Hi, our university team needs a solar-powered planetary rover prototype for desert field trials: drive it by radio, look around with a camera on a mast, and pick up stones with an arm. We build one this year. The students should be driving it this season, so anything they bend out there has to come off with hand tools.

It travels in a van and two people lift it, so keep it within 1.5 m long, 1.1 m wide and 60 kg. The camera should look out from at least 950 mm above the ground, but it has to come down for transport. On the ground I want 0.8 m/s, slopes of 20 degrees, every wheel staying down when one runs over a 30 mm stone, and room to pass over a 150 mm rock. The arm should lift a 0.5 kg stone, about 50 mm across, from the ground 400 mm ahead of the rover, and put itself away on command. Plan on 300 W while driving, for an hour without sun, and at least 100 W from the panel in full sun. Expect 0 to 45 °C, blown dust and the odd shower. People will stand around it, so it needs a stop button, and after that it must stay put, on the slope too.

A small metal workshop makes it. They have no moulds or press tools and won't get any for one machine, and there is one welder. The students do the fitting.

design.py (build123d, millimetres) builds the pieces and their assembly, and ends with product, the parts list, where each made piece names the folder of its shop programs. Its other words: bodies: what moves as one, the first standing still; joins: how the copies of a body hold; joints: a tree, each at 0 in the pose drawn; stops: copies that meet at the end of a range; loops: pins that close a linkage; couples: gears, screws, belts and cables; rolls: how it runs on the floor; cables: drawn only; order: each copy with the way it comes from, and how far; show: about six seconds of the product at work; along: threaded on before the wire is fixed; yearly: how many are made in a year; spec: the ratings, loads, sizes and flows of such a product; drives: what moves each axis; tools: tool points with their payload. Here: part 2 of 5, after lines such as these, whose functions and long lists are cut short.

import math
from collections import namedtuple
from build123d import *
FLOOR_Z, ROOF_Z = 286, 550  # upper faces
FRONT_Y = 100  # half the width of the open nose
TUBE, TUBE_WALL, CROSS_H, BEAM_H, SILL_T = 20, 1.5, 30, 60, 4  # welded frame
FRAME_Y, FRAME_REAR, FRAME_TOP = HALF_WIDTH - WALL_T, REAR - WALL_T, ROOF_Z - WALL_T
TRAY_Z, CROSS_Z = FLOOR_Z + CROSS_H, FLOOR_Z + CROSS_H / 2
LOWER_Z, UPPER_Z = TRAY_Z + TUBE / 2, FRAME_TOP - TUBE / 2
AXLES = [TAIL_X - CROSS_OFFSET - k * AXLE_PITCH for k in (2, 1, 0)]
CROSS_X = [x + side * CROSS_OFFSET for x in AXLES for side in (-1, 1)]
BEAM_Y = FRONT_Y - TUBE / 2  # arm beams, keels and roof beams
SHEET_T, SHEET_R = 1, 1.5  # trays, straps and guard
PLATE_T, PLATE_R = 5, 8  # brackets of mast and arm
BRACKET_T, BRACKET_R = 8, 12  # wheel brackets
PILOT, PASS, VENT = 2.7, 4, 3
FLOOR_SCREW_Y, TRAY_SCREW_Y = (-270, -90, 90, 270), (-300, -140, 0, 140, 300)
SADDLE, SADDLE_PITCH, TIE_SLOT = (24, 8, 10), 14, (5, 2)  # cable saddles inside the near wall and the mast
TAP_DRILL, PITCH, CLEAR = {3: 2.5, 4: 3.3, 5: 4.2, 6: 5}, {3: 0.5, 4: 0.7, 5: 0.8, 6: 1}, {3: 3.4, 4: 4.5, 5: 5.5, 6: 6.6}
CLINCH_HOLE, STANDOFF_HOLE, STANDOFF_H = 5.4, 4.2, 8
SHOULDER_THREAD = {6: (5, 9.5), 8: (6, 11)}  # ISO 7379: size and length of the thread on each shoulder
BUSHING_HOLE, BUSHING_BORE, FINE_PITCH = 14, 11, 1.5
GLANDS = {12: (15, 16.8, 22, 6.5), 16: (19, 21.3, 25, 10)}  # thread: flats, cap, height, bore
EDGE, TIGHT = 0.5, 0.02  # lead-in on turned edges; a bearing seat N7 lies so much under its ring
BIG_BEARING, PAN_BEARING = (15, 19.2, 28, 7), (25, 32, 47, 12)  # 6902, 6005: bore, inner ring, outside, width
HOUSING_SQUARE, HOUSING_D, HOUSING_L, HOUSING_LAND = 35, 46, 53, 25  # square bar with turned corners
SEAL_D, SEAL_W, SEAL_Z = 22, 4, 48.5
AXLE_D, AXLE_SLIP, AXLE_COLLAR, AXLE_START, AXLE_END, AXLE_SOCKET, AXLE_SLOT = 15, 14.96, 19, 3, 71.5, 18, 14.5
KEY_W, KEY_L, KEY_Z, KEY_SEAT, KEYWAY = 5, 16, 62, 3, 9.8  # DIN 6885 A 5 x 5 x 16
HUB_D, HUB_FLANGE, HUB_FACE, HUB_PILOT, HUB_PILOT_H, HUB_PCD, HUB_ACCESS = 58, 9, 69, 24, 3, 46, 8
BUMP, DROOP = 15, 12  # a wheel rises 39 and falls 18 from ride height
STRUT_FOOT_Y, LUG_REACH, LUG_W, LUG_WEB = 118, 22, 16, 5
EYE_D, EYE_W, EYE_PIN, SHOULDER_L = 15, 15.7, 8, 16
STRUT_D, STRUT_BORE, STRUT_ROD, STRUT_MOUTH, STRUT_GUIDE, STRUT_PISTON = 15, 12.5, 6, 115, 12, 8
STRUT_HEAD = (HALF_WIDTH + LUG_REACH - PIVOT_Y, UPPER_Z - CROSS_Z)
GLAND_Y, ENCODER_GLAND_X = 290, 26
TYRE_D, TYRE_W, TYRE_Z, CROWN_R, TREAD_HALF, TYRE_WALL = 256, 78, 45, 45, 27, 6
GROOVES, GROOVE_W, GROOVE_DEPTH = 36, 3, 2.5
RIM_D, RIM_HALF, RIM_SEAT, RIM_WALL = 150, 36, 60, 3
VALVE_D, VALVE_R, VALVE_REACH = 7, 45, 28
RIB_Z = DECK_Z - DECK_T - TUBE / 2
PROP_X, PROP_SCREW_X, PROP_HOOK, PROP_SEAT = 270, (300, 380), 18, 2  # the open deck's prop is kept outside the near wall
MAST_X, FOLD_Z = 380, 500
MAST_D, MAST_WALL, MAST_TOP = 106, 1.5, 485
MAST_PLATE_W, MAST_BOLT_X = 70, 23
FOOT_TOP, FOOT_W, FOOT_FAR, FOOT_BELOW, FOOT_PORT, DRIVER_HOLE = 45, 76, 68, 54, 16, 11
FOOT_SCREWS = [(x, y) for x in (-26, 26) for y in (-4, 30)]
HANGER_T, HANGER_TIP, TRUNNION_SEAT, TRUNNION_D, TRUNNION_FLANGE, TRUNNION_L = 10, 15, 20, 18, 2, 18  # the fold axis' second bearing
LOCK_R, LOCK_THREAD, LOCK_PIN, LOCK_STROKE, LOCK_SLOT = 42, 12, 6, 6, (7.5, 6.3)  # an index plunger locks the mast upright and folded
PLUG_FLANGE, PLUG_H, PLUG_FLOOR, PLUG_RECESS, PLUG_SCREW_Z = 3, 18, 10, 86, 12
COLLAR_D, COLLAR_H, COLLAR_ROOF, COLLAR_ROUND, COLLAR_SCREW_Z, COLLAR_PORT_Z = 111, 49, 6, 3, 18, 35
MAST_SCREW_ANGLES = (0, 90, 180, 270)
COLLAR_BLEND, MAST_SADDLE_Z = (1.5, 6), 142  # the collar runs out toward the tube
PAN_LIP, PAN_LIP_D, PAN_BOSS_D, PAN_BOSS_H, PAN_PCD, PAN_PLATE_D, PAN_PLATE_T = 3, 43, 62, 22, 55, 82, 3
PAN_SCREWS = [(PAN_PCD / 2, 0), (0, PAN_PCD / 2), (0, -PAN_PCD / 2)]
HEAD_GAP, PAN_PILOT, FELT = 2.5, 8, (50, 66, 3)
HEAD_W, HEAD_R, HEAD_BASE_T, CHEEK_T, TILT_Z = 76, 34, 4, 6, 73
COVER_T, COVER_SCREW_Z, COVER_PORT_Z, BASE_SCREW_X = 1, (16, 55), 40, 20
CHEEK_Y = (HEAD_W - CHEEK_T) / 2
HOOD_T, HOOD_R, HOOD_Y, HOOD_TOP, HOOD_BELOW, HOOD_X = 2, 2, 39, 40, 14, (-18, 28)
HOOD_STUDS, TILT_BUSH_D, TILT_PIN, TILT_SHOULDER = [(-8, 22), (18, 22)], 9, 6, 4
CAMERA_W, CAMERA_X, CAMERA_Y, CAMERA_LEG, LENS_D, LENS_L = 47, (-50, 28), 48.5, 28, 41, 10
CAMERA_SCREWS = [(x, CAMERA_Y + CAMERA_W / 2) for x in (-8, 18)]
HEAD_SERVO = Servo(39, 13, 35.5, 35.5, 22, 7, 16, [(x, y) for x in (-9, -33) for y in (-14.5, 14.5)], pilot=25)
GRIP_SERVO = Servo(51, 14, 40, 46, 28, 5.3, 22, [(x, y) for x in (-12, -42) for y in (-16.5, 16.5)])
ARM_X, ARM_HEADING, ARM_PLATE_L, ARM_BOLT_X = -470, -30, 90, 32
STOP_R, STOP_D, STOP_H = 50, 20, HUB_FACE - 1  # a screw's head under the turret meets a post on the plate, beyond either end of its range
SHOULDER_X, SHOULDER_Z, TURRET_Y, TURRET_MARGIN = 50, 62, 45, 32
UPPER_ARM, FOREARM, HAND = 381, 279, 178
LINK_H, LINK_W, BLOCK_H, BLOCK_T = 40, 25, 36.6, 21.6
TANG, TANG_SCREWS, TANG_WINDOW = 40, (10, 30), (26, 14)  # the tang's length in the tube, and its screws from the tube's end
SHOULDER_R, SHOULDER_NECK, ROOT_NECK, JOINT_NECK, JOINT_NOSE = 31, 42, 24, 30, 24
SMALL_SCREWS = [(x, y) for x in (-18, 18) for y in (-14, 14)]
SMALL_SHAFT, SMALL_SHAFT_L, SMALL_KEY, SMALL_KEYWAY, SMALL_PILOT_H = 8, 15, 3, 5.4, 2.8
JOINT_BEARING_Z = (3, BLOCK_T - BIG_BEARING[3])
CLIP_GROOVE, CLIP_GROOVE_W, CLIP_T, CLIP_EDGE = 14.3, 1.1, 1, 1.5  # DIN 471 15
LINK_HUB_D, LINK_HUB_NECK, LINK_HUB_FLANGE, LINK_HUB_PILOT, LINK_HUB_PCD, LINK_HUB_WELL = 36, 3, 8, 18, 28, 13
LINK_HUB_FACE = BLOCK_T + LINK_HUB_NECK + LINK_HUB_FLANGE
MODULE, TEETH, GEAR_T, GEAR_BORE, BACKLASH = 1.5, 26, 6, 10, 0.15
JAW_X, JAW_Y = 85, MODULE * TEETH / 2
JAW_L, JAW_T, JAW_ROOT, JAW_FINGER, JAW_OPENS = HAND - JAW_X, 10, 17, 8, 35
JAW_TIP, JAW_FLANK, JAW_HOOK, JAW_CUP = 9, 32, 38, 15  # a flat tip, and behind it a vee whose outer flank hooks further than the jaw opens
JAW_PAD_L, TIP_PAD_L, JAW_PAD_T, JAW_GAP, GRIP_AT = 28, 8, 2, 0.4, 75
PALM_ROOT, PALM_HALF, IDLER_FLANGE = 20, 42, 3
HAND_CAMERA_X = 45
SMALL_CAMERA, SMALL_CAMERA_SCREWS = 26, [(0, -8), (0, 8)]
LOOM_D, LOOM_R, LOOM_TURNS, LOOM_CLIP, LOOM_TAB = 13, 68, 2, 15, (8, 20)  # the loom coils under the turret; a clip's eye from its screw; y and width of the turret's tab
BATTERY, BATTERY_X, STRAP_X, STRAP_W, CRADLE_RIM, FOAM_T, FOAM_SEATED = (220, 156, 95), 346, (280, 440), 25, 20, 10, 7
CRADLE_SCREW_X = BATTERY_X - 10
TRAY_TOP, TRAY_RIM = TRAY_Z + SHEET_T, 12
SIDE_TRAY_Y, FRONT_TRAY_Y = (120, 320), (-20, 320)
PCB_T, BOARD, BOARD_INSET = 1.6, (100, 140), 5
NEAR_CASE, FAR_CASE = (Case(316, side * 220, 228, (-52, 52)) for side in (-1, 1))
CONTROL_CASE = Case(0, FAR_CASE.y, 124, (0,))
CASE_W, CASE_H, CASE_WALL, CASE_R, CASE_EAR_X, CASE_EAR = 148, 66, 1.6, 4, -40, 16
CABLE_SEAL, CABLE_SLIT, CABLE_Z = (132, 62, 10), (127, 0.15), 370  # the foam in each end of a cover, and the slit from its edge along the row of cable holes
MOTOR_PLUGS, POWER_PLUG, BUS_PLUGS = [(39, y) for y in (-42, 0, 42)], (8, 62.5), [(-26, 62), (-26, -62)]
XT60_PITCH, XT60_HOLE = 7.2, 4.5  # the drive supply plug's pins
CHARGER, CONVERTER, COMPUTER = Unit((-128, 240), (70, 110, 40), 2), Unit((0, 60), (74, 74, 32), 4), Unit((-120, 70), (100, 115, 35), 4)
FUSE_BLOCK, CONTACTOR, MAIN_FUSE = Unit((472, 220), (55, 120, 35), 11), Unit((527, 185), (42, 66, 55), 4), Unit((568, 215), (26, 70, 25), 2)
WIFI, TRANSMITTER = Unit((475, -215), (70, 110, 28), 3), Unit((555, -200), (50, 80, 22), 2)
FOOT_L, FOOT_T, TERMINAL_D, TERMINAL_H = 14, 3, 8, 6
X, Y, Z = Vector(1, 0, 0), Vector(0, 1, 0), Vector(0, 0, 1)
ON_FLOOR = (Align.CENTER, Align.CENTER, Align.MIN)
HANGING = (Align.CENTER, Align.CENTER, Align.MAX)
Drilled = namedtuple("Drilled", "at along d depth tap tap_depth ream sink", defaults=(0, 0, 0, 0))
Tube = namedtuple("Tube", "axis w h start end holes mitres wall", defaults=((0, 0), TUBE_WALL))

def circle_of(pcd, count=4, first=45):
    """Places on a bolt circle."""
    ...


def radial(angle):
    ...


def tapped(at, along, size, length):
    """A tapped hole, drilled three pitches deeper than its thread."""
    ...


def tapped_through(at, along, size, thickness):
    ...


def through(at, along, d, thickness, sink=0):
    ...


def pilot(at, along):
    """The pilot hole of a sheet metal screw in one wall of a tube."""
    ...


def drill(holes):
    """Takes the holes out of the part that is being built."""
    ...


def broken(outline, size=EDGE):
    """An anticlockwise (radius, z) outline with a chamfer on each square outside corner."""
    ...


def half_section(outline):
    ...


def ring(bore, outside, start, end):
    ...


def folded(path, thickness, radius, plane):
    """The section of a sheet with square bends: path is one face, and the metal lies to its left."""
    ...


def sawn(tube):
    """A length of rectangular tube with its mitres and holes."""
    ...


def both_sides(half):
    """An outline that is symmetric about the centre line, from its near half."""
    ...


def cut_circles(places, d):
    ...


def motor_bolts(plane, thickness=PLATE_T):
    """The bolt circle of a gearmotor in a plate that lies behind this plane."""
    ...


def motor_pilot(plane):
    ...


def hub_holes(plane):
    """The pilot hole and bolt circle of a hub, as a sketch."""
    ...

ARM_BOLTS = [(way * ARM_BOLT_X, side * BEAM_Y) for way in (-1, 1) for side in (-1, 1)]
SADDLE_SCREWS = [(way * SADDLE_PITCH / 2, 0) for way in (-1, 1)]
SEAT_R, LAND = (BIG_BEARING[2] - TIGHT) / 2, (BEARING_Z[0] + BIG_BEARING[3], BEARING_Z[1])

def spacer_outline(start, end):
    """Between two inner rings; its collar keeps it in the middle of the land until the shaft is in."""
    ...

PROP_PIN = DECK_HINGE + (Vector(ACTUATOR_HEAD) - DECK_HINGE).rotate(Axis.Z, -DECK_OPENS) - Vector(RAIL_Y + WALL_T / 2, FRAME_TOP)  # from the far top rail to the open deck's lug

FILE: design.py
def make_deck_prop():
    """Takes the actuator's place on the deck's lug, and stands astride the far top rail; x runs from the rail up to the pin."""
    reach, band, slot = PROP_PIN.Y, -PROP_PIN.X, TUBE / 2 + 1
    with BuildPart() as prop:
        with BuildSketch():
            Polygon((-PROP_HOOK, -slot - 7), (10, -slot - 7), (60, band - 11), (reach + 10, band - 11), (reach + 10, band + 10), (-PROP_HOOK, band + 10), align=None)
            Rectangle(2 * PROP_HOOK, 2 * slot, align=(Align.MAX, Align.CENTER), mode=Mode.SUBTRACT)
            cut_circles([(reach, band)], EYE_PIN + 0.2)
            cut_circles([(x - PROP_X, band) for x in PROP_SCREW_X], PASS)
        extrude(amount=BRACKET_T)
        with Locations(*[(x - PROP_X, band, BRACKET_T) for x in PROP_SCREW_X]):  # the screws' heads lie sunk
            Cylinder(4, BRACKET_T - PROP_SEAT, align=HANGING, mode=Mode.SUBTRACT)
    return prop.part


# ---------------------------------------------------------------- mast
MAST_BORE = MAST_D - 2 * MAST_WALL
MAST_L = MAST_TOP - COLLAR_ROOF - FOOT_TOP - PLUG_FLANGE
MAST_PLATE_BOLTS = [(way * MAST_BOLT_X, FOLD_Z - z) for way in (-1, 1) for z in (CROSS_Z, UPPER_Z)]  # y points down
PLUG = broken([(FOOT_PORT / 2, 0), (MAST_D / 2, 0), (MAST_D / 2, PLUG_FLANGE), (MAST_BORE / 2 - 0.15, PLUG_FLANGE), (MAST_BORE / 2 - 0.15, PLUG_H), (PLUG_RECESS / 2, PLUG_H), (PLUG_RECESS / 2, PLUG_FLOOR), (FOOT_PORT / 2, PLUG_FLOOR)])
PLUG_HOLES = ([tapped_through((x, y, 0), Z, 5, PLUG_FLOOR) for x, y in FOOT_SCREWS]
              + [tapped_through(radial(a) * MAST_BORE / 2 + Z * PLUG_SCREW_Z, -radial(a), 4, (MAST_BORE - PLUG_RECESS) / 2) for a in MAST_SCREW_ANGLES])
MAST_HOLES = ([through(radial(a) * MAST_D / 2 + Z * (PLUG_SCREW_Z - PLUG_FLANGE), -radial(a), CLEAR[4], MAST_WALL + 1) for a in MAST_SCREW_ANGLES]
              + [pilot(radial(a) * MAST_D / 2 + Z * (MAST_L + COLLAR_ROOF - COLLAR_SCREW_Z), -radial(a)) for a in MAST_SCREW_ANGLES]
              + [through((0, -MAST_D / 2, MAST_SADDLE_Z + z - FOOT_TOP - PLUG_FLANGE), Y, PASS, MAST_WALL + 1) for z, _ in SADDLE_SCREWS]
              + [through((MAST_D / 2, 0, MAST_L + COLLAR_ROOF - COLLAR_PORT_Z), -X, BUSHING_HOLE + 1, MAST_WALL + 1)])
COLLAR_BORE = MAST_D + 0.3
COLLAR = broken([(PAN_LIP_D / 2, 0), (PAN_LIP_D / 2, -PAN_LIP), ((PAN_BEARING[2] - TIGHT) / 2, -PAN_LIP), ((PAN_BEARING[2] - TIGHT) / 2, -PAN_BOSS_H), (PAN_BOSS_D / 2, -PAN_BOSS_H), (PAN_BOSS_D / 2, -COLLAR_ROOF),
                 (COLLAR_BORE / 2, -COLLAR_ROOF), (COLLAR_BORE / 2, -COLLAR_H), (COLLAR_D / 2 - COLLAR_BLEND[0], -COLLAR_H), (COLLAR_D / 2, COLLAR_BLEND[1] - COLLAR_H),
                 (COLLAR_D / 2, -COLLAR_ROUND), (COLLAR_D / 2 - COLLAR_ROUND, 0)])
COLLAR_HOLES = ([tapped((x, y, -PAN_BOSS_H), Z, 3, 7) for x, y in PAN_SCREWS]
                + [through(radial(a) * COLLAR_D / 2 - Z * COLLAR_SCREW_Z, -radial(a), PASS, 3) for a in MAST_SCREW_ANGLES]
                + [through((COLLAR_D / 2, 0, -COLLAR_PORT_Z), -X, BUSHING_HOLE, 3)])
PAN_HORN_Z = HEAD_SERVO.horn_h - PAN_BOSS_H - PAN_PLATE_T
PAN_HUB = broken([(0, PAN_HORN_Z), (PAN_BEARING[0] / 2, PAN_HORN_Z), (PAN_BEARING[0] / 2, -PAN_LIP), (PAN_BEARING[1] / 2 - 0.5, -PAN_LIP), (PAN_BEARING[1] / 2 - 0.5, HEAD_GAP),
                  (PAN_PILOT / 2 - 0.03, HEAD_GAP), (PAN_PILOT / 2 - 0.03, HEAD_GAP + 3), (0, HEAD_GAP + 3)])
PAN_HUB_HOLES = [through((x, y, HEAD_GAP), -Z, CLEAR[3], HEAD_GAP - PAN_HORN_Z) for x, y in circle_of(HEAD_SERVO.pcd)]
PAN_SPIGOT_R, PAN_SPIGOT_TOP = PAN_BEARING[2] / 2 - 0.04, PAN_PLATE_T + PAN_BOSS_H - PAN_LIP - PAN_BEARING[3] - 0.1
PAN_PLATE = broken([(HEAD_SERVO.pilot / 2, 0), (PAN_PLATE_D / 2, 0), (PAN_PLATE_D / 2, PAN_PLATE_T), (PAN_SPIGOT_R, PAN_PLATE_T), (PAN_SPIGOT_R, PAN_SPIGOT_TOP),
                    (PAN_LIP_D / 2, PAN_SPIGOT_TOP), (PAN_LIP_D / 2, PAN_PLATE_T), (HEAD_SERVO.pilot / 2, PAN_PLATE_T)], 0.4)
PAN_PLATE_HOLES = [through((x, y, 0), Z, CLEAR[3], PAN_PLATE_T) for x, y in PAN_SCREWS + HEAD_SERVO.screws]


def make_mast_plate():
    """Stands between keel and roof beam, and carries the fold drive."""
    with BuildPart() as plate:
        with BuildSketch():
            with Locations((0, FOLD_Z - (FLOOR_Z + FRAME_TOP) / 2)):
                RectangleRounded(MAST_PLATE_W, FRAME_TOP - FLOOR_Z - 2, 4)
            with Locations((0, (FOLD_Z - CROSS_Z) / 2 + 12)):
                SlotOverall(120, 30, rotation=90, mode=Mode.SUBTRACT)
            add(motor_pilot(Plane.XY), mode=Mode.SUBTRACT)
            cut_circles(MAST_PLATE_BOLTS, CLEAR[5])
        extrude(amount=-PLATE_T)
        drill(motor_bolts(Plane.XY))
    return plate.part


def make_mast_foot():
    """A yoke: its near leg is screwed to the fold drive's hub, its far leg turns on the trunnion, and is a quadrant on which the lock's pin rides from hole to hole."""
    face = HUB_FACE - FRONT_Y
    with BuildPart() as foot:
        extrude(folded([(FOOT_FAR, 0), (FOOT_FAR, FOOT_TOP), (face, FOOT_TOP), (face, -TURRET_MARGIN)], PLATE_T, PLATE_R, Plane.YZ), FOOT_W / 2, both=True)
        fillet(foot.edges().filter_by(Axis.Y).group_by(Axis.Z)[0], 28)
        with BuildSketch(Plane.XZ.offset(-FOOT_FAR)) as quadrant:
            Circle(FOOT_BELOW)
            with Locations((FOOT_W / 2, FOOT_BELOW - LOCK_R)):
                Rectangle(2 * FOOT_BELOW, 2 * FOOT_BELOW, align=Align.MAX, mode=Mode.INTERSECT)
            fillet(quadrant.vertices(), 5)
        extrude(amount=PLATE_T)
        extrude(hub_holes(Plane((0, face, 0), x_dir=X, z_dir=Y)), PLATE_T, mode=Mode.SUBTRACT)
        with BuildSketch(Plane.XZ.offset(-FOOT_FAR)):
            Circle(TRUNNION_D / 2 + 0.2)
            with Locations(*circle_of(HUB_PCD)):
                Circle(DRIVER_HOLE / 2)
            with PolarLocations(LOCK_R, 2, 180, 180):
                SlotOverall(*LOCK_SLOT)
        extrude(amount=PLATE_T, mode=Mode.SUBTRACT)
        with BuildSketch(Plane.XY.offset(FOOT_TOP)):
            Circle(BUSHING_HOLE / 2)
            with Locations(*FOOT_SCREWS):
                Circle(CLEAR[5] / 2)
        extrude(amount=-PLATE_T, mode=Mode.SUBTRACT)
    return foot.part


HANGER_BOLTS = [(way * MAST_BOLT_X, FOLD_Z - UPPER_Z) for way in (-1, 1)]  # y points down
HANGER_HOLES = ([tapped_through((x, y, 0), -Z, 5, HANGER_T) for x, y in HANGER_BOLTS] + [Drilled((0, 0, 0), -Z, TRUNNION_SEAT - 0.25, HANGER_T + 2, ream=TRUNNION_SEAT)]
                + [Drilled((0, LOCK_R, 0), -Z, LOCK_THREAD - FINE_PITCH, HANGER_T + 5 * FINE_PITCH, LOCK_THREAD, HANGER_T + 2 * FINE_PITCH)])
TRUNNION = broken([(BUSHING_HOLE / 2, -TRUNNION_L), (TRUNNION_D / 2, -TRUNNION_L), (TRUNNION_D / 2, -HANGER_T), (TRUNNION_SEAT / 2 + 0.025, -HANGER_T), (TRUNNION_SEAT / 2 + 0.025, 0),
                   (TRUNNION_SEAT / 2 + 2, 0), (TRUNNION_SEAT / 2 + 2, TRUNNION_FLANGE), (BUSHING_HOLE / 2, TRUNNION_FLANGE)], 0.3)


def make_mast_hanger():
    """Hangs on the far roof beam, and carries the trunnion and the lock."""
    top, half = FOLD_Z - FRAME_TOP + 1, MAST_PLATE_W / 2 - 2
    flank = [(half, top), (half, top + TUBE), (HANGER_TIP + 3, 0), (HANGER_TIP, LOCK_R + 13)]
    with BuildPart() as hanger:
        with BuildSketch() as plan:
            Polygon(*flank, *[(-x, y) for x, y in flank[::-1]], align=None)
            fillet(plan.vertices(), 6)
        extrude(amount=-HANGER_T)
        drill(HANGER_HOLES)
    return hanger.part


def make_trunnion():
    """Pressed into the hanger; the head's cables pass through it."""
    with BuildPart() as trunnion:
        revolve(half_section(TRUNNION), Axis.Z)
    return trunnion.part


def make_mast_plug():
    with BuildPart() as plug:
        revolve(half_section(PLUG), Axis.Z)
        drill(PLUG_HOLES)
    return plug.part


def make_mast_tube():
    with BuildPart() as tube:
        with BuildSketch():
            Circle(MAST_D / 2)
            Circle(MAST_BORE / 2, mode=Mode.SUBTRACT)
        extrude(amount=MAST_L)
        drill(MAST_HOLES)
    return tube.part


def make_mast_collar():
    """Caps the tube; the boss under its top seats the 6005 pan bearing."""
    with BuildPart() as collar:
        revolve(half_section(COLLAR), Axis.Z)
        drill(COLLAR_HOLES)
    return collar.part


def make_pan_plate():
    """Its spigot enters the bearing's seat and backs the outer ring from below; its bore centres the servo."""
    with BuildPart() as plate:
        revolve(half_section(PAN_PLATE), Axis.Z)
        drill(PAN_PLATE_HOLES)
    return plate.part


def make_pan_hub():
    with BuildPart() as hub:
        revolve(half_section(PAN_HUB), Axis.Z)
        drill(PAN_HUB_HOLES)
    return hub.part


def make_dust_ring():
    with BuildPart() as felt:
        with BuildSketch():
            Circle(FELT[1] / 2)
            Circle(FELT[0] / 2, mode=Mode.SUBTRACT)
        extrude(amount=FELT[2])
    return felt.part


# ---------------------------------------------------------------- head
SINK_M3 = 6.8  # for ISO 10642
BASE_SCREWS = [(way * BASE_SCREW_X, side * CHEEK_Y) for way in (-1, 1) for side in (-1, 1)]
HEAD_BASE_HOLES = ([through((x, y, 0), Z, CLEAR[3], HEAD_BASE_T) for x, y in BASE_SCREWS] + [Drilled((0, 0, 0), Z, PAN_PILOT - 0.2, HEAD_BASE_T + 2, ream=PAN_PILOT)]
                   + [through((x, y, 0), Z, CLEAR[3], HEAD_BASE_T) for x, y in circle_of(HEAD_SERVO.pcd)])
CHEEK_FOOT = HEAD_BASE_T - TILT_Z
CHEEK_EDGE_HOLES = ([tapped((way * BASE_SCREW_X, CHEEK_FOOT, CHEEK_T / 2), Y, 3, 7) for way in (-1, 1)]
                    + [tapped((way * HEAD_R, z - TILT_Z, CHEEK_T / 2), -way * X, 3, 6) for way in (-1, 1) for z in COVER_SCREW_Z])
TILT_SERVO_SCREWS = [(-y, x) for x, y in HEAD_SERVO.screws]
NEAR_CHEEK_HOLES = CHEEK_EDGE_HOLES + [through((x, y, CHEEK_T), -Z, CLEAR[3], CHEEK_T, SINK_M3) for x, y in TILT_SERVO_SCREWS]
FAR_CHEEK_HOLES = CHEEK_EDGE_HOLES + [tapped_through((0, 0, CHEEK_T), -Z, 5, CHEEK_T)]
HOOD_HOLES = ([through((x, HOOD_Y + HOOD_T, z), -Y, 3, HOOD_T) for x, z in HOOD_STUDS] + [Drilled((0, HOOD_Y + HOOD_T, 0), -Y, TILT_BUSH_D - 0.2, HOOD_T + 3, ream=TILT_BUSH_D)])
TILT_BUSH = [(TILT_PIN / 2 + 0.05, -0.8), (TILT_BUSH_D / 2 + 2, -0.8), (TILT_BUSH_D / 2 + 2, 0), (TILT_BUSH_D / 2 + 0.03, 0), (TILT_BUSH_D / 2 + 0.03, HOOD_T + 0.3), (TILT_BUSH_D / 2 - 0.3, HOOD_T + 0.8), (TILT_PIN / 2 + 0.05, HOOD_T + 0.8)]


def make_head_base():
    with BuildPart() as base:
        with BuildSketch():
            Rectangle(2 * HEAD_R, HEAD_W)
        extrude(amount=HEAD_BASE_T)
        drill(HEAD_BASE_HOLES)
    return base.part


def cheek_outline():
    with BuildSketch() as outline:
        Circle(HEAD_R)
        Rectangle(2 * HEAD_R, -CHEEK_FOOT, align=(Align.CENTER, Align.MAX))
    return outline.sketch


def make_near_cheek():
    """Carries the tilt servo, whose horn stands out through it."""
    with BuildPart() as cheek:
        extrude(cheek_outline(), CHEEK_T)
        with BuildSketch():
            Circle(HEAD_SERVO.pilot / 2 + 0.1)
        extrude(amount=CHEEK_T, mode=Mode.SUBTRACT)
        drill(NEAR_CHEEK_HOLES)
    return cheek.part


def make_far_cheek():
    with BuildPart() as cheek:
        extrude(cheek_outline(), CHEEK_T)
        drill(FAR_CHEEK_HOLES)
    return cheek.part


def make_head_cover():
    """One strip, rolled over the cheeks from front to back."""
    with BuildPart() as cover:
        with BuildSketch(Plane.XZ):
            for r, mode in ((HEAD_R + COVER_T, Mode.ADD), (HEAD_R, Mode.SUBTRACT)):
                SlotCenterToCenter(2 * TILT_Z, 2 * r, rotation=90, mode=mode)
            split(bisect_by=Plane.XZ, keep=Keep.BOTTOM)
        extrude(amount=HEAD_W / 2, both=True)
        with BuildSketch(Plane.YZ):
            with Locations(*[(side * CHEEK_Y, z) for side in (-1, 1) for z in COVER_SCREW_Z]):
                Circle(CLEAR[3] / 2)
        extrude(amount=HEAD_R + COVER_T, both=True, mode=Mode.SUBTRACT)
        with BuildSketch(Plane.YZ):
            with Locations((0, COVER_PORT_Z)):
                Circle(BUSHING_HOLE / 2)
        extrude(amount=HEAD_R + COVER_T, mode=Mode.SUBTRACT)
    return cover.part


def make_hood():
    """The tilting yoke over the head; its origin lies on the tilt axis."""
    y = HOOD_Y + HOOD_T
    with BuildPart() as hood:
        extrude(folded([(y, -HOOD_BELOW), (y, HOOD_TOP), (-y, HOOD_TOP), (-y, -HOOD_BELOW)], HOOD_T, HOOD_R, Plane.YZ.offset(HOOD_X[0])), HOOD_X[1] - HOOD_X[0], dir=X)
        fillet(hood.edges().filter_by(Axis.Y).group_by(Axis.Z)[0], 2)
        with BuildSketch(Plane.XZ.offset(HOOD_Y)):
            with Locations(*circle_of(HEAD_SERVO.pcd)):
                Circle(CLEAR[3] / 2)
        extrude(amount=HOOD_T, mode=Mode.SUBTRACT)
        drill(HOOD_HOLES)
    return hood.part


def make_camera_bracket():
    y = HOOD_Y + HOOD_T
    with BuildPart() as bracket:
        extrude(folded([(CAMERA_Y + CAMERA_W, HOOD_TOP), (y, HOOD_TOP), (y, HOOD_TOP - CAMERA_LEG)], HOOD_T, HOOD_R, Plane.YZ.offset(HOOD_X[0])), HOOD_X[1] - HOOD_X[0], dir=X)
        with BuildSketch(Plane.XZ.offset(-y)):
            with Locations(*HOOD_STUDS):
                Circle(CLEAR[3] / 2)
        extrude(amount=-HOOD_T, mode=Mode.SUBTRACT)
        with BuildSketch(Plane.XY.offset(HOOD_TOP)):
            with Locations(*CAMERA_SCREWS):
                Circle(CLEAR[3] / 2)
        extrude(amount=-HOOD_T, mode=Mode.SUBTRACT)
    return bracket.part


def make_tilt_bush():
    with BuildPart() as bush:
        revolve(half_section(TILT_BUSH), Axis.Z)
    return bush.part


# ---------------------------------------------------------------- arm
def tang_holes(neck, way):
    """The screws that hold a block in its tube, from above and below."""
    return [tapped((way * (neck + x), side * BLOCK_H / 2, BLOCK_T / 2), -side * Y, 4, 7.5) for x in TANG_SCREWS for side in (-1, 1)]


def pilot_bore(d):
    return Drilled((0, 0, BLOCK_T), -Z, d - 0.25, BLOCK_T + 2, ream=d)


def link_screws(neck, length):
    return [neck + x for x in TANG_SCREWS] + [length - JOINT_NECK - x for x in TANG_SCREWS]


def link_tube(neck, length):
    holes = [through((x, side * LINK_H / 2, 0), -side * Y, CLEAR[4], TUBE_WALL + 1) for x in link_screws(neck, length) for side in (-1, 1)]
    return Tube("X", LINK_H, LINK_W, neck, length - JOINT_NECK, holes)


def tang_window(neck, way):
    with BuildSketch() as window:
        with Locations((way * (neck + TANG / 2), 0)):
            SlotOverall(*TANG_WINDOW)
    return window.sketch


STOP_POST, STOP_POST_HOLE = broken(ring(0, STOP_D, 0, STOP_H)), tapped((0, 0, 0), Z, 6, 13)
SHOULDER_PLANE = Plane((SHOULDER_X, TURRET_Y, SHOULDER_Z), x_dir=X, z_dir=-Y)
UPPER_ARM_TUBE, FOREARM_TUBE = link_tube(SHOULDER_NECK, UPPER_ARM), link_tube(ROOT_NECK, FOREARM)
SHOULDER_BLOCK_HOLES = tang_holes(SHOULDER_NECK, 1) + [through((x, y, BLOCK_T), -Z, CLEAR[5], BLOCK_T) for x, y in circle_of(HUB_PCD)] + [pilot_bore(HUB_PILOT)]
ROOT_BLOCK_HOLES = tang_holes(ROOT_NECK, 1) + [through((x, y, BLOCK_T), -Z, CLEAR[4], BLOCK_T) for x, y in circle_of(LINK_HUB_PCD)] + [pilot_bore(LINK_HUB_PILOT)]
JOINT_BLOCK_HOLES = tang_holes(JOINT_NECK, -1) + [through((x, y, BLOCK_T), -Z, CLEAR[4], BLOCK_T) for x, y in SMALL_SCREWS] + [through((0, 0, BLOCK_T), -Z, HOUSING_LAND, BLOCK_T)]
JOINT_SEAT, JOINT_LAND = BIG_BEARING[2] - TIGHT, (JOINT_BEARING_Z[0] + BIG_BEARING[3], JOINT_BEARING_Z[1])
JOINT_SPACER = spacer_outline(*JOINT_LAND)
LINK_HUB_START = JOINT_BEARING_Z[0] - CLIP_GROOVE_W - CLIP_EDGE
LINK_HUB_BACK = LINK_HUB_FACE - LINK_HUB_FLANGE
LINK_HUB = broken([(SMALL_SHAFT / 2, LINK_HUB_START), (BIG_BEARING[0] / 2, LINK_HUB_START), (BIG_BEARING[0] / 2, BLOCK_T), (AXLE_COLLAR / 2, BLOCK_T), (AXLE_COLLAR / 2, LINK_HUB_BACK),
                   (LINK_HUB_D / 2, LINK_HUB_BACK), (LINK_HUB_D / 2, LINK_HUB_FACE), (LINK_HUB_PILOT / 2 - 0.02, LINK_HUB_FACE), (LINK_HUB_PILOT / 2 - 0.02, LINK_HUB_FACE + HUB_PILOT_H),
                   (LINK_HUB_WELL / 2, LINK_HUB_FACE + HUB_PILOT_H), (LINK_HUB_WELL / 2, LINK_HUB_BACK + 2), (SMALL_SHAFT / 2, LINK_HUB_BACK + 2)])
LINK_HUB_HOLES = [tapped_through((x, y, LINK_HUB_FACE), -Z, 4, LINK_HUB_FLANGE) for x, y in circle_of(LINK_HUB_PCD)]
GRIP_SERVO_SCREWS = [(JAW_X + x, JAW_Y + y) for x, y in GRIP_SERVO.screws]
HAND_CAMERA_SCREWS = [(HAND_CAMERA_X + x, y - JAW_Y) for x, y in SMALL_CAMERA_SCREWS]
PALM_HOLES = ([through((x, y, 0), Z, CLEAR[3], PLATE_T, SINK_M3) for x, y in GRIP_SERVO_SCREWS + HAND_CAMERA_SCREWS]
              + [through((x, y, 0), Z, CLEAR[4], PLATE_T) for x, y in circle_of(LINK_HUB_PCD)] + [Drilled((0, 0, 0), Z, LINK_HUB_PILOT - 0.25, PLATE_T + 2, ream=LINK_HUB_PILOT)])
GEAR = broken(ring(GEAR_BORE, MODULE * (TEETH + 2), 0, GEAR_T), 0.3)
GEAR_HOLES = [through((x, y, GEAR_T), -Z, CLEAR[3], GEAR_T) for x, y in circle_of(GRIP_SERVO.pcd)]
JAW_HOLES = [through((x, y, JAW_T / 2), -Z, CLEAR[3], JAW_T) for x, y in circle_of(GRIP_SERVO.pcd)]
JAW_FACE = JAW_Y - JAW_PAD_T - JAW_GAP / 2
JAW_KNEE = Vector(JAW_L - JAW_TIP, -JAW_FACE)
JAW_VALLEY = JAW_KNEE + radial(180 - JAW_HOOK) * JAW_FLANK
JAW_HEEL = JAW_VALLEY + radial(180 + JAW_CUP) * JAW_FLANK
LOOM_SCREW = (LOOM_CLIP - LOOM_R, LOOM_TAB[0])
TURRET_HOLES = motor_bolts(SHOULDER_PLANE) + [tapped_through((*LOOM_SCREW, PLATE_T), -Z, 5, PLATE_T)]
IDLER = broken([(GEAR_BORE / 2, -IDLER_FLANGE), (GRIP_SERVO.horn_d / 2 + 3, -IDLER_FLANGE), (GRIP_SERVO.horn_d / 2 + 3, 0), (GRIP_SERVO.horn_d / 2 - 0.04, 0), (GRIP_SERVO.horn_d / 2 - 0.04, GRIP_SERVO.horn_h), (GEAR_BORE / 2, GRIP_SERVO.horn_h)], 0.3)
IDLER_HOLES = [tapped_through((x, y, GRIP_SERVO.horn_h), -Z, 3, GRIP_SERVO.horn_h + IDLER_FLANGE) for x, y in circle_of(GRIP_SERVO.pcd)]


def make_arm_plate():
    back = -STOP_R - STOP_D / 2 - 2
    with BuildPart() as plate:
        with BuildSketch() as plan:
            Polygon(*both_sides([(back, -STOP_D), (-ARM_PLATE_L / 2, -FRONT_Y), (ARM_PLATE_L / 2, -FRONT_Y)]), align=None)
            fillet(plan.vertices(), 5)
            add(motor_pilot(Plane.XY), mode=Mode.SUBTRACT)
            cut_circles(ARM_BOLTS, CLEAR[5])
            cut_circles([(-STOP_R, 0)], CLEAR[6])
        extrude(amount=-PLATE_T)
        drill(motor_bolts(Plane.XY))
    return plate.part


def make_stop_post():
    with BuildPart() as post:
        revolve(half_section(STOP_POST), Axis.Z)
        drill([STOP_POST_HOLE])
    return post.part


def make_turret():
    """An angle on the base hub, whose upright carries the shoulder drive; the loom is clipped to its tab."""
    outside, length = TURRET_Y + PLATE_T, SHOULDER_X + 2 * TURRET_MARGIN
    with BuildPart() as turret:
        extrude(folded([(-TURRET_MARGIN, 0), (outside, 0), (outside, SHOULDER_Z + TURRET_MARGIN)], PLATE_T, PLATE_R, Plane.YZ.offset(-TURRET_MARGIN)), length, dir=X)
        fillet(turret.edges().filter_by(Axis.Y).group_by(Axis.Z)[-1], 28)
        fillet(turret.edges().filter_by(Axis.Z).group_by(Axis.Y)[0], 28)
        with BuildSketch():
            with Locations((LOOM_SCREW[0] - 7, LOOM_SCREW[1])):
                RectangleRounded(STOP_R, LOOM_TAB[1], 4, align=(Align.MIN, Align.CENTER))
        extrude(amount=PLATE_T)
        extrude(hub_holes(Plane.XY), PLATE_T, mode=Mode.SUBTRACT)
        with Locations((STOP_R, 0)):
            Cylinder(CLEAR[5] / 2, PLATE_T, align=ON_FLOOR, mode=Mode.SUBTRACT)
        extrude(motor_pilot(SHOULDER_PLANE), -PLATE_T, mode=Mode.SUBTRACT)
        drill(TURRET_HOLES)
    return turret.part


def make_shoulder_block():
    with BuildPart() as block:
        with BuildSketch() as plan:
            Circle(SHOULDER_R)
            Rectangle(SHOULDER_NECK + TANG, BLOCK_H, align=(Align.MIN, Align.CENTER))
            fillet(plan.vertices().filter_by_position(Axis.X, 0, SHOULDER_NECK), 8)
            chamfer(plan.vertices().group_by(Axis.X)[-1], 1)
            add(tang_window(SHOULDER_NECK, 1), mode=Mode.SUBTRACT)
        extrude(amount=BLOCK_T)
        drill(SHOULDER_BLOCK_HOLES)
    return block.part


def make_root_block():
    with BuildPart() as block:
        with BuildSketch() as plan:
            Circle(BLOCK_H / 2)
            Rectangle(ROOT_NECK + TANG, BLOCK_H, align=(Align.MIN, Align.CENTER))
            chamfer(plan.vertices().group_by(Axis.X)[-1], 1)
            add(tang_window(ROOT_NECK, 1), mode=Mode.SUBTRACT)
        extrude(amount=BLOCK_T)
        drill(ROOT_BLOCK_HOLES)
    return block.part


def make_joint_block():
    """Elbow and wrist: a 6902 in each face, against a land; the seat in its back also centres the gearmotor."""
    with BuildPart() as block:
        with BuildSketch() as plan:
            with Locations((JOINT_NOSE, 0)):
                Rectangle(JOINT_NOSE + JOINT_NECK + TANG, BLOCK_H, align=(Align.MAX, Align.CENTER))
            fillet(plan.vertices().group_by(Axis.X)[-1], 5)
            chamfer(plan.vertices().group_by(Axis.X)[0], 1)
            add(tang_window(JOINT_NECK, -1), mode=Mode.SUBTRACT)
        extrude(amount=BLOCK_T)
        for start, end in ((0, JOINT_LAND[0]), (JOINT_LAND[1], BLOCK_T)):
            revolve(half_section(ring(0, JOINT_SEAT, start, end)), Axis.Z, mode=Mode.SUBTRACT)
        rims = block.edges().filter_by(GeomType.CIRCLE).filter_by(lambda e: abs(e.radius - JOINT_SEAT / 2) < 0.01).sort_by(Axis.Z)
        chamfer([rims[0], rims[-1]], 0.3)
        drill(JOINT_BLOCK_HOLES)
    return block.part


def make_joint_spacer():
    with BuildPart() as spacer:
        revolve(half_section(JOINT_SPACER), Axis.Z)
    return spacer.part


def make_upper_arm_tube():
    return sawn(UPPER_ARM_TUBE)


def make_forearm_tube():
    return sawn(FOREARM_TUBE)


def make_link_hub():
    """A circlip keeps it in its bearings; the gearmotor's shaft slides in its keyed bore, and carries torque only."""
    with BuildPart() as hub:
        revolve(half_section(LINK_HUB), Axis.Z)
        revolve(half_section(ring(CLIP_GROOVE, BIG_BEARING[0], JOINT_BEARING_Z[0] - CLIP_GROOVE_W, JOINT_BEARING_Z[0])), Axis.Z, mode=Mode.SUBTRACT)
        with BuildSketch():
            Rectangle(SMALL_KEYWAY, SMALL_KEY, align=(Align.MIN, Align.CENTER))
        extrude(amount=LINK_HUB_FACE, mode=Mode.SUBTRACT)
        drill(LINK_HUB_HOLES)
    return hub.part


def make_palm():
    with BuildPart() as palm:
        with BuildSketch() as plan:
            Polygon(*both_sides([(-PALM_ROOT, -PALM_ROOT), (PALM_ROOT - 6, -PALM_ROOT), (PALM_ROOT + 14, -PALM_HALF), (JAW_X + PALM_ROOT, -PALM_HALF)]), align=None)
            fillet(plan.vertices(), 12)
            cut_circles([(JAW_X, -JAW_Y)], GRIP_SERVO.horn_d)
            cut_circles([(JAW_X, JAW_Y)], GRIP_SERVO.horn_d + 1)
        extrude(amount=PLATE_T)
        drill(PALM_HOLES)
    return palm.part


def make_jaw_gear():
    """Involute teeth, 20 degrees; a quarter turn moves them by half a pitch."""
    pitch_r = MODULE * TEETH / 2
    base_r, tip_r, root_r = pitch_r * math.cos(math.radians(20)), pitch_r + MODULE, pitch_r - 1.25 * MODULE

    def involute(r):
        angle = math.acos(min(base_r / r, 1))
        return math.degrees(math.tan(angle) - angle)

    def flank(r, side):
        return radial(side * (90 / TEETH + math.degrees(BACKLASH / 2 / pitch_r) - involute(pitch_r) + involute(r))) * r

    with BuildPart() as gear:
        revolve(half_section(GEAR), Axis.Z)
        with BuildSketch(mode=Mode.PRIVATE) as gap:
            with BuildLine():
                for side in (-1, 1):
                    Line(flank(root_r, side), flank(base_r, side))
                    Spline(*[flank(base_r + (tip_r + 0.3 - base_r) * k / 5, side) for k in range(6)])
                for r in (root_r, tip_r + 0.3):
                    Line(flank(r, -1), flank(r, 1))
            make_face()
        with BuildSketch():
            with PolarLocations(0, TEETH, 180 / TEETH):
                add(gap.sketch)
        extrude(amount=GEAR_T, dir=Z, mode=Mode.SUBTRACT)
        drill(GEAR_HOLES)
    return gear.part


def make_jaw():
    """A cupped finger, whose pads lie toward -y; turned over, it is the other jaw."""
    with BuildPart() as jaw:
        with BuildSketch() as plan:
            Polygon((0, -JAW_ROOT / 2), JAW_HEEL, JAW_VALLEY, JAW_KNEE, (JAW_L, -JAW_FACE), (JAW_L, JAW_FINGER - JAW_FACE), (JAW_VALLEY.X + 2, JAW_ROOT * 0.7), (0, JAW_ROOT * 0.7), align=None)
            Circle(JAW_ROOT)
            fillet(plan.vertices().filter_by_position(Axis.X, 1, JAW_ROOT), 6)
            fillet(plan.vertices().group_by(Axis.X)[-1].sort_by(Axis.Y)[-1], 3)
            fillet(plan.vertices().sort_by_distance((JAW_VALLEY.X + 2, JAW_ROOT * 0.7, 0))[0], 20)
        extrude(amount=JAW_T / 2, both=True)
        drill(JAW_HOLES)
    return jaw.part

def rubber_pad(length):
    with BuildPart() as pad:
        with BuildSketch():
            RectangleRounded(length, JAW_T, 1)
        extrude(amount=JAW_PAD_T)
    return pad.part


def make_jaw_pad():
    return rubber_pad(JAW_PAD_L)


def make_tip_pad():
    return rubber_pad(TIP_PAD_L)


def make_idler_hub():
    """Runs in the palm, and carries the second gear and jaw as the servo's horn carries the first."""
    with BuildPart() as hub:
        revolve(half_section(IDLER), Axis.Z)
        drill(IDLER_HOLES)
    return hub.part


# ---------------------------------------------------------------- trays, battery cradle and boards
def unit_screws(unit):
    return [(unit.at[0], unit.at[1] + side * (unit.size[1] + FOOT_L) / 2) for side in (-1, 1)]


def board_screws(at=(0, 0)):
    return [(at[0] + a * (BOARD[0] / 2 - BOARD_INSET), at[1] + b * (BOARD[1] / 2 - BOARD_INSET)) for a in (-1, 1) for b in (-1, 1)]


def standoffs(case):
    return [at for x in case.boards for at in board_screws((case.x + x, case.y))]


def clinch_nuts(tray):
    return [at for unit in tray.units for at in unit_screws(unit)] + [(tray.case.x + x, tray.case.y + y) for x, y in CASE_SCREWS]


CASE_SCREWS = [(CASE_EAR_X, side * (CASE_W + CASE_EAR) / 2) for side in (-1, 1)]
Tray = namedtuple("Tray", "tubes across screws units case ports")
NEAR_TRAY, FAR_TRAY = (Tray(CROSS_X[3:], sorted(side * y for y in SIDE_TRAY_Y), [side * y for y in TRAY_SCREW_Y[3:]], units, case, [(AXLES[2], side * GLAND_Y)])
                       for side, units, case in ((-1, (WIFI, TRANSMITTER), NEAR_CASE), (1, (FUSE_BLOCK, CONTACTOR, MAIN_FUSE), FAR_CASE)))
FRONT_TRAY = Tray(CROSS_X[1:3], FRONT_TRAY_Y, TRAY_SCREW_Y[2::2], (CHARGER, CONVERTER, COMPUTER), CONTROL_CASE, [])
CRADLE_SCREWS = [(CRADLE_SCREW_X, side * BEAM_Y) for side in (-1, 1)]


def tray_screws(tray):
    return [(x, y) for x in (tray.tubes[0], tray.tubes[-1]) for y in tray.screws]


def rimmed_tray(tray):
    (near, far), start, end = tray.across, tray.tubes[0] - TUBE / 2 + 1, tray.tubes[-1] + TUBE / 2 - 1
    with BuildPart() as sheet:
        extrude(folded([(near, TRAY_RIM), (near, 0), (far, 0), (far, TRAY_RIM)], SHEET_T, SHEET_R, Plane.YZ.offset(start)), end - start, dir=X)
        with BuildSketch():
            for places, d in ((tray_screws(tray), PASS), (clinch_nuts(tray), CLINCH_HOLE), (standoffs(tray.case), STANDOFF_HOLE), (tray.ports, BUSHING_HOLE)):
                for place in places:
                    with Locations(place):
                        Circle(d / 2)
        extrude(amount=SHEET_T, mode=Mode.SUBTRACT)
    return sheet.part


def make_near_tray():
    return rimmed_tray(NEAR_TRAY)


def make_far_tray():
    return rimmed_tray(FAR_TRAY)


def make_front_tray():
    return rimmed_tray(FRONT_TRAY)


def make_battery_cradle():
    half = BATTERY[0] / 2 + 2 * SHEET_T + 0.5
    with BuildPart() as cradle:
        extrude(folded([(-half, CRADLE_RIM), (-half, 0), (half, 0), (half, CRADLE_RIM)], SHEET_T, SHEET_R, Plane.XZ), FRONT_Y - 1, both=True)
        with BuildSketch():
            with Locations(*[(x - BATTERY_X, side * BEAM_Y) for x in (*STRAP_X, CRADLE_SCREW_X) for side in (-1, 1)]):
                Circle(PASS / 2)
        extrude(amount=SHEET_T, mode=Mode.SUBTRACT)
    return cradle.part


def make_battery_strap():
    half, top, tip = BATTERY[1] / 2 + 0.5, BATTERY[2] + FOAM_SEATED, FRONT_Y - 1
    with BuildPart() as strap:
        extrude(folded([(-tip, 0), (-half, 0), (-half, top), (half, top), (half, 0), (tip, 0)], SHEET_T, SHEET_R, Plane.YZ), STRAP_W / 2, both=True)
        with BuildSketch():
            with Locations((0, -BEAM_Y), (0, BEAM_Y)):
                Circle(PASS / 2)
        extrude(amount=SHEET_T, mode=Mode.SUBTRACT)
    return strap.part


def make_battery_pad():
    with BuildPart() as pad:
        with BuildSketch():
            RectangleRounded(STRAP_W, BATTERY[1] - 20, 2)
        extrude(amount=FOAM_T)
    return pad.part


def board_cover(length):
    """Shuts drip and dust out from the boards; it lifts off its two foam seals with the cables in place."""
    with BuildPart() as cover:
        with BuildSketch():
            RectangleRounded(length, CASE_W, CASE_R)
        extrude(amount=CASE_H)
        fillet(cover.edges().group_by(Axis.Z)[-1], CASE_WALL)
        with BuildSketch():
            for x, y in CASE_SCREWS:
                with Locations((x, y / 2)):
                    RectangleRounded(CASE_EAR, abs(y) + CASE_EAR - 2, CASE_R)
            cut_circles(CASE_SCREWS, CLEAR[4])
        extrude(amount=FOOT_T)
        with BuildSketch():
            RectangleRounded(length - 2 * CASE_WALL, CASE_W - 2 * CASE_WALL, CASE_R - CASE_WALL)
        extrude(amount=CASE_H - CASE_WALL, mode=Mode.SUBTRACT)
        Box(length, *CABLE_SEAL[:2], align=ON_FLOOR, mode=Mode.SUBTRACT)
    return cover.part


def make_drive_cover():
    return board_cover(FAR_CASE.length)


def make_controller_cover():
    return board_cover(CONTROL_CASE.length)


SEAL_SLIT = [(CABLE_SEAL[0] / 2 - x, CABLE_Z - TRAY_TOP) for x in (CABLE_SLIT[0], 0)]


def seal_place(case, way):
    """On the end of a cover: x runs across it, y up, and z inward."""
    return facing((case.x + way * case.length / 2, case.y, TRAY_TOP), -way * X)


def seal_holes(case, way):
    """Place and diameter of each cable that passes a seal."""
    plane = Plane(seal_place(case, way)).offset(CABLE_SEAL[2] / 2)
    for lead in cables:
        points = [plane.to_local_coords(Vector(at)) for _, at, _ in lead["through"]]
        for a, b in zip(points, points[1:]):
            if (a.Z < 0) != (b.Z < 0):
                at = a + (b - a) * a.Z / (a.Z - b.Z)
                if abs(at.X) < CABLE_SEAL[0] / 2 and 0 < at.Y < CABLE_SEAL[1]:
                    yield round(at.X, 1), lead["d"]


def cable_seal(case, way, slit=True):
    """Each cable lies in a hole of its own size. It is laid in from the side through a slit, which the cover presses shut."""
    with BuildPart() as seal:
        with BuildSketch():
            Rectangle(*CABLE_SEAL[:2], align=(Align.CENTER, Align.MIN))
            for x, d in seal_holes(case, way):
                cut_circles([(x, CABLE_Z - TRAY_TOP)], d)
            if slit:
                with Locations(SEAL_SLIT[0]):
                    Rectangle(*CABLE_SLIT, align=(Align.MIN, Align.CENTER), mode=Mode.SUBTRACT)
        extrude(amount=CABLE_SEAL[2])
    return seal.part


def make_near_front_cable_seal():
    return cable_seal(NEAR_CASE, -1)


def make_near_rear_cable_seal():
    return cable_seal(NEAR_CASE, 1)


def make_far_front_cable_seal():
    return cable_seal(FAR_CASE, -1)


def make_far_rear_cable_seal():
    return cable_seal(FAR_CASE, 1)


def make_controller_front_cable_seal():
    return cable_seal(CONTROL_CASE, -1)


def make_controller_rear_cable_seal():
    return cable_seal(CONTROL_CASE, 1)


def bare_board(plug_pins=()):
    with BuildPart() as board:
        with BuildSketch():
            Rectangle(*BOARD)
            cut_circles(board_screws(), 3.2)
            if plug_pins:
                cut_circles(plug_pins, XT60_HOLE)
        extrude(amount=PCB_T)
    return board.part


def make_drive_board():
    return bare_board([(POWER_PLUG[0] + way * XT60_PITCH / 2, POWER_PLUG[1]) for way in (-1, 1)])


def make_controller_board():
    return bare_board()


# ---------------------------------------------------------------- bought: standard parts
# A thread-lock screw is the standard screw with a locking patch to DIN 267-28, which is left out
def turned(outline):
    with BuildPart() as part:
        revolve(half_section(outline), Axis.Z)
    return part.part


def headed(d, length, head, socket, socket_depth):
    """A socket screw: head is its outline from the shank's top to the axis."""
    with BuildPart() as screw:
        revolve(half_section([(0, -length), (0.38 * d, -length), (d / 2, 0.12 * d - length), *head]), Axis.Z)
        with BuildSketch(Plane.XY.offset(head[-1][1])):
            RegularPolygon(socket / 2, 6, major_radius=False)
        extrude(amount=-socket_depth, mode=Mode.SUBTRACT)
    return screw.part


def make_cap_screw(d, length):  # ISO 4762
    r = {3: 2.75, 4: 3.5, 5: 4.25}[d]
    return headed(d, length, [(d / 2, 0), (r, 0), (r, 0.9 * d), (0.9 * r, d), (0, d)], {3: 2.5, 4: 3, 5: 4}[d], 0.55 * d)


def make_button_screw(d, length):  # ISO 7380
    r, h = {3: 2.85, 4: 3.8, 5: 4.75, 6: 5.25}[d], 0.55 * d
    return headed(d, length, [(d / 2, 0), (r, 0), (r, 0.15 * h), (0.9 * r, 0.4 * h), (0.45 * r, h), (0, h)], {3: 2, 4: 2.5, 5: 3, 6: 4}[d], 0.6 * h)


def make_countersunk_screw(d, length):  # ISO 10642
    return headed(d, length, [(d / 2, -0.62 * d), (1.12 * d, 0), (0, 0)], 2, 1.2)


def make_shoulder_screw(d, shoulder):  # ISO 7379; z = 0 is the face that it seats on
    (size, length), (head, height, socket), r = SHOULDER_THREAD[d], {6: (10, 4.5, 3), 8: (13, 5.5, 4)}[d], d / 2 - 0.02
    return headed(size, length, [(size / 2, 0), (r, 0), (r, shoulder), (head / 2, shoulder), (head / 2, shoulder + height), (0, shoulder + height)], socket, 2.5)


def make_tapping_screw():  # ST3.5 x 9.5
    with BuildPart() as screw:
        revolve(half_section([(0, -9.5), (0.35, -9.5), (1.75, -6.7), (1.75, 0), (3.3, 0), (3.3, 1.7), (2.25, 2.9), (0, 2.9)]), Axis.Z)
        with BuildSketch(Plane.XY.offset(2.9)):
            Rectangle(3.6, 0.8)
            Rectangle(0.8, 3.6)
        extrude(amount=-1.5, mode=Mode.SUBTRACT)
    return screw.part


def make_lock_nut(d):  # ISO 10511
    flats, hexagon, height = {3: (5.5, 2.4, 4), 4: (7, 3.2, 5), 5: (8, 4.7, 6.2)}[d]
    with BuildPart() as nut:
        with BuildSketch():
            RegularPolygon(flats / 2, 6, major_radius=False)
            Circle(d / 2, mode=Mode.SUBTRACT)
        extrude(amount=hexagon)
        revolve(half_section([(d / 2, hexagon), (0.47 * flats, hexagon), (0.4 * flats, height), (d / 2, height)]), Axis.Z)
    return nut.part


def make_washer(bore, outside, thickness):
    return turned(ring(bore, outside, 0, thickness))


def make_circlip():  # DIN 471 15; its lugs are left out
    with BuildPart() as clip:
        with BuildSketch():
            Circle(AXLE_COLLAR / 2)
            Circle(CLIP_GROOVE / 2, mode=Mode.SUBTRACT)
            Rectangle(AXLE_COLLAR, 2, align=(Align.MIN, Align.CENTER), mode=Mode.SUBTRACT)
        extrude(amount=CLIP_T)
    return clip.part


def make_loom_clip():
    """A P-clip; its screw stands at the origin, and its eye lies toward -x."""
    r = LOOM_D / 2 + SHEET_T
    with BuildPart() as clip:
        with BuildSketch(Plane.XZ):
            with Locations((-LOOM_CLIP, 0)):
                Rectangle(LOOM_CLIP + 6, SHEET_T, align=Align.MIN)
            with Locations((-LOOM_CLIP, r)):
                Circle(r)
                Circle(LOOM_D / 2 + 0.1, mode=Mode.SUBTRACT)
        extrude(amount=6, both=True)
        drill([through((0, 0, SHEET_T), -Z, CLEAR[5], SHEET_T)])
    return clip.part


def make_cable_saddle():
    """Its screws come from outside; a tie runs through its slot."""
    with BuildPart() as saddle:
        Box(*SADDLE, align=ON_FLOOR)
        with Locations((0, 0, SADDLE[2] - 2 * TIE_SLOT[1])):
            Box(TIE_SLOT[0], SADDLE[1], TIE_SLOT[1], align=ON_FLOOR, mode=Mode.SUBTRACT)
        drill([through((x, y, 0), Z, PILOT, SADDLE[2]) for x, y in SADDLE_SCREWS])
    return saddle.part


def make_deck_buffer():
    height = RIB_Z - TUBE / 2 - FRAME_TOP
    return turned([(0, 12), (2.5, 12), (2.5, 0), (TUBE / 2, 0), (TUBE / 2, height - 2), (TUBE / 2 - 2, height), (0, height)])


def make_clinch_nut():  # M4
    return turned([(2, -0.9), (CLINCH_HOLE / 2, -0.9), (CLINCH_HOLE / 2, 0), (3.95, 0), (3.95, 2), (2, 2)])


def make_standoff():  # M3
    return turned(ring(3, STANDOFF_HOLE, 0, STANDOFF_H))


def make_stud():  # M3 x 8, self-clinching
    return turned([(0, 0), (1.5, 0), (1.5, 7.65), (1.15, 8), (0, 8)])


def make_gland(size):
    flats, cap, height, bore = GLANDS[size]
    with BuildPart() as gland:
        revolve(half_section([(bore / 2, -8), (size / 2, -8), (size / 2, 5.5), (cap / 2, 5.5), (cap / 2, height - 6), (0.36 * cap, height), (bore / 2, height)]), Axis.Z)
        with BuildSketch():
            RegularPolygon(flats / 2, 6, major_radius=False)
            Circle(bore / 2, mode=Mode.SUBTRACT)
        extrude(amount=3.5)
    return gland.part


def make_plunger_body():
    """z = 0 is the face that it is screwed against."""
    r = LOCK_PIN / 2 + 0.03
    with BuildPart() as body:
        revolve(half_section([(r, -HANGER_T), (LOCK_THREAD / 2, -HANGER_T), (LOCK_THREAD / 2, 0), (7, 0), (7, 14), (r, 14), (r, LOCK_STROKE), (4.5, LOCK_STROKE), (4.5, -4), (r, -4)]), Axis.Z)
        with BuildSketch():
            RegularPolygon(8.5, 6, major_radius=False)
            Circle(6, mode=Mode.SUBTRACT)
        extrude(amount=5)
    return body.part


def make_plunger_pin():
    r, tip = LOCK_PIN / 2, -HANGER_T - LOCK_STROKE
    return turned([(0, tip), (r - 0.6, tip), (r, tip + 0.6), (r, -4), (4.45, -4), (4.45, 0), (r, 0), (r, 14.5), (7, 14.5), (7, 22), (12.5, 26), (12.5, 30), (8, 33), (0, 33)])


def make_inner_ring(bearing):
    return turned(broken(ring(bearing[0], bearing[1], 0, bearing[3]), 0.3))


def make_outer_ring(bearing):
    return turned(broken(ring(bearing[1] + 0.4, bearing[2], 0, bearing[3]), 0.3))


def make_lip_seal():
    r = SEAL_D / 2
    return turned([(r + 0.8, 0), (SEAT_R + 0.1, 0), (SEAT_R + 0.1, SEAL_W), (r + 0.8, SEAL_W), (r, SEAL_W / 2)])


def make_key():
    with BuildPart() as key:
        with BuildSketch(Plane.YZ):
            SlotOverall(KEY_L - 0.1, KEY_W - 0.02, rotation=90)
        extrude(amount=KEY_W)
    return key.part


def make_cable_bushing():
    return turned([(BUSHING_BORE / 2, -5), (BUSHING_HOLE / 2 - 0.5, -5), (BUSHING_HOLE / 2 + 0.3, -3.5), (BUSHING_HOLE / 2 + 0.3, 0), (BUSHING_HOLE / 2 + 2, 0), (BUSHING_HOLE / 2 + 2, 1.5), (BUSHING_BORE / 2, 1.5)])


def make_panel_nut(thread, flats, thickness):
    with BuildPart() as nut:
        with BuildSketch():
            RegularPolygon(flats / 2, 6, major_radius=False)
            Circle(thread / 2, mode=Mode.SUBTRACT)
        extrude(amount=thickness)
    return nut.part


# ---------------------------------------------------------------- bought: running gear
def strut_length(swing):
    foot = radial(swing) * STRUT_FOOT_Y
    return (Vector(STRUT_HEAD) - foot).length


STRUT_L = strut_length(0)


def strut_piston(swing):
    """The piston's lower face, from the lower eye of the strut as drawn; it meets the guide at full droop."""
    return STRUT_MOUTH + STRUT_GUIDE + strut_length(-DROOP) - strut_length(swing)


def make_strut_cylinder():  # its springs and buffers are left out
    """z runs from the lower eye to the upper. The piston bottoms at full bump."""
    r, shoulder, bottom = STRUT_D / 2, STRUT_L - 20, strut_piston(BUMP) + STRUT_PISTON
    with BuildPart() as cylinder:
        revolve(half_section([(STRUT_ROD / 2 + 0.05, STRUT_MOUTH), (r - 1, STRUT_MOUTH), (r, STRUT_MOUTH + 1), (r, shoulder - 2), (5, shoulder), (5, STRUT_L), (0, STRUT_L), (0, bottom),
                              (STRUT_BORE / 2, bottom), (STRUT_BORE / 2, STRUT_MOUTH + STRUT_GUIDE), (STRUT_ROD / 2 + 0.05, STRUT_MOUTH + STRUT_GUIDE)]), Axis.Z)
        with Locations((0, 0, STRUT_L)):
            Cylinder(EYE_D / 2, EYE_W, rotation=(0, 90, 0))
            Cylinder(EYE_PIN / 2 + 0.03, EYE_W, rotation=(0, 90, 0), mode=Mode.SUBTRACT)
    return cylinder.part


def make_strut_rod():
    piston = strut_piston(0)
    with BuildPart() as rod:
        revolve(half_section([(0, 0), (6, 0), (6, 22), (STRUT_ROD / 2, 24), (STRUT_ROD / 2, piston), (STRUT_BORE / 2 - 0.05, piston), (STRUT_BORE / 2 - 0.05, piston + STRUT_PISTON), (0, piston + STRUT_PISTON)]), Axis.Z)
        Cylinder(EYE_D / 2, EYE_W, rotation=(0, 90, 0))
        Cylinder(EYE_PIN / 2 + 0.03, EYE_W, rotation=(0, 90, 0), mode=Mode.SUBTRACT)
    return rod.part


def make_tyre():
    """z = 0 is its middle plane. Two sets of slanted grooves leave the diamond tread."""
    crown, bead = TYRE_D / 2 - CROWN_R, RIM_HALF - RIM_WALL
    shoulder, widest = crown + math.sqrt(CROWN_R ** 2 - TREAD_HALF ** 2), (RIM_D + TYRE_D) / 4 - 6
    with BuildPart(mode=Mode.PRIVATE) as groove:
        with BuildSketch(Plane.XZ):
            with Locations((crown, 0)):
                Circle(CROWN_R + 2)
                Circle(CROWN_R - GROOVE_DEPTH, mode=Mode.SUBTRACT)
            with Locations((crown + 20, 0)):
                Rectangle(CROWN_R, 2 * TREAD_HALF - 2, align=(Align.MIN, Align.CENTER), mode=Mode.INTERSECT)
        revolve(axis=Axis.Z)
        with Locations((TYRE_D / 2, 0, 0)):
            Box(2 * CROWN_R, GROOVE_W, 4 * TREAD_HALF, rotation=(45, 0, 0), mode=Mode.INTERSECT)
    grooves = [groove.part, mirror(groove.part, Plane.XY)]
    with BuildPart() as tyre:
        with BuildSketch(Plane.XZ):
            with BuildLine():
                ThreePointArc((shoulder, -TREAD_HALF), (TYRE_D / 2, 0), (shoulder, TREAD_HALF))
                ThreePointArc((shoulder - TYRE_WALL, 4 - TREAD_HALF), (TYRE_D / 2 - TYRE_WALL, 0), (shoulder - TYRE_WALL, TREAD_HALF - 4))
                for side in (-1, 1):
                    ThreePointArc((shoulder, side * TREAD_HALF), (widest, side * TYRE_W / 2), (RIM_D / 2, side * bead))
                    Polyline((RIM_D / 2, side * bead), (RIM_SEAT, side * bead), (RIM_SEAT, side * (bead - TYRE_WALL)), (RIM_D / 2, side * (bead - TYRE_WALL)))
                    ThreePointArc((RIM_D / 2, side * (bead - TYRE_WALL)), (widest, side * (TYRE_W / 2 - TYRE_WALL)), (shoulder - TYRE_WALL, side * (TREAD_HALF - 4)))
            make_face()
        revolve(axis=Axis.Z)
        with PolarLocations(0, GROOVES):
            add(grooves, clean=False, mode=Mode.SUBTRACT)
    return tyre.part


def make_inner_tube():
    """Its bent valve stands in the rim's dish, and opens inboard."""
    r = (TYRE_D / 2 - TYRE_WALL - RIM_SEAT) / 2
    with BuildPart() as tube:
        with BuildSketch(Plane.XZ):
            with Locations((RIM_SEAT + r, 0)):
                Circle(r - 0.02)
                Circle(r - 1.2, mode=Mode.SUBTRACT)
        revolve(axis=Axis.Z)
        with BuildLine(Plane.XZ) as stem:
            FilletPolyline((RIM_SEAT + 0.9, 0), (VALVE_R, 0), (VALVE_R, -VALVE_REACH), radius=VALVE_D)
        with BuildSketch(Plane.YZ.offset(RIM_SEAT + 0.9)):
            Circle(VALVE_D / 2)
        sweep(path=stem.line)
    return tube.part
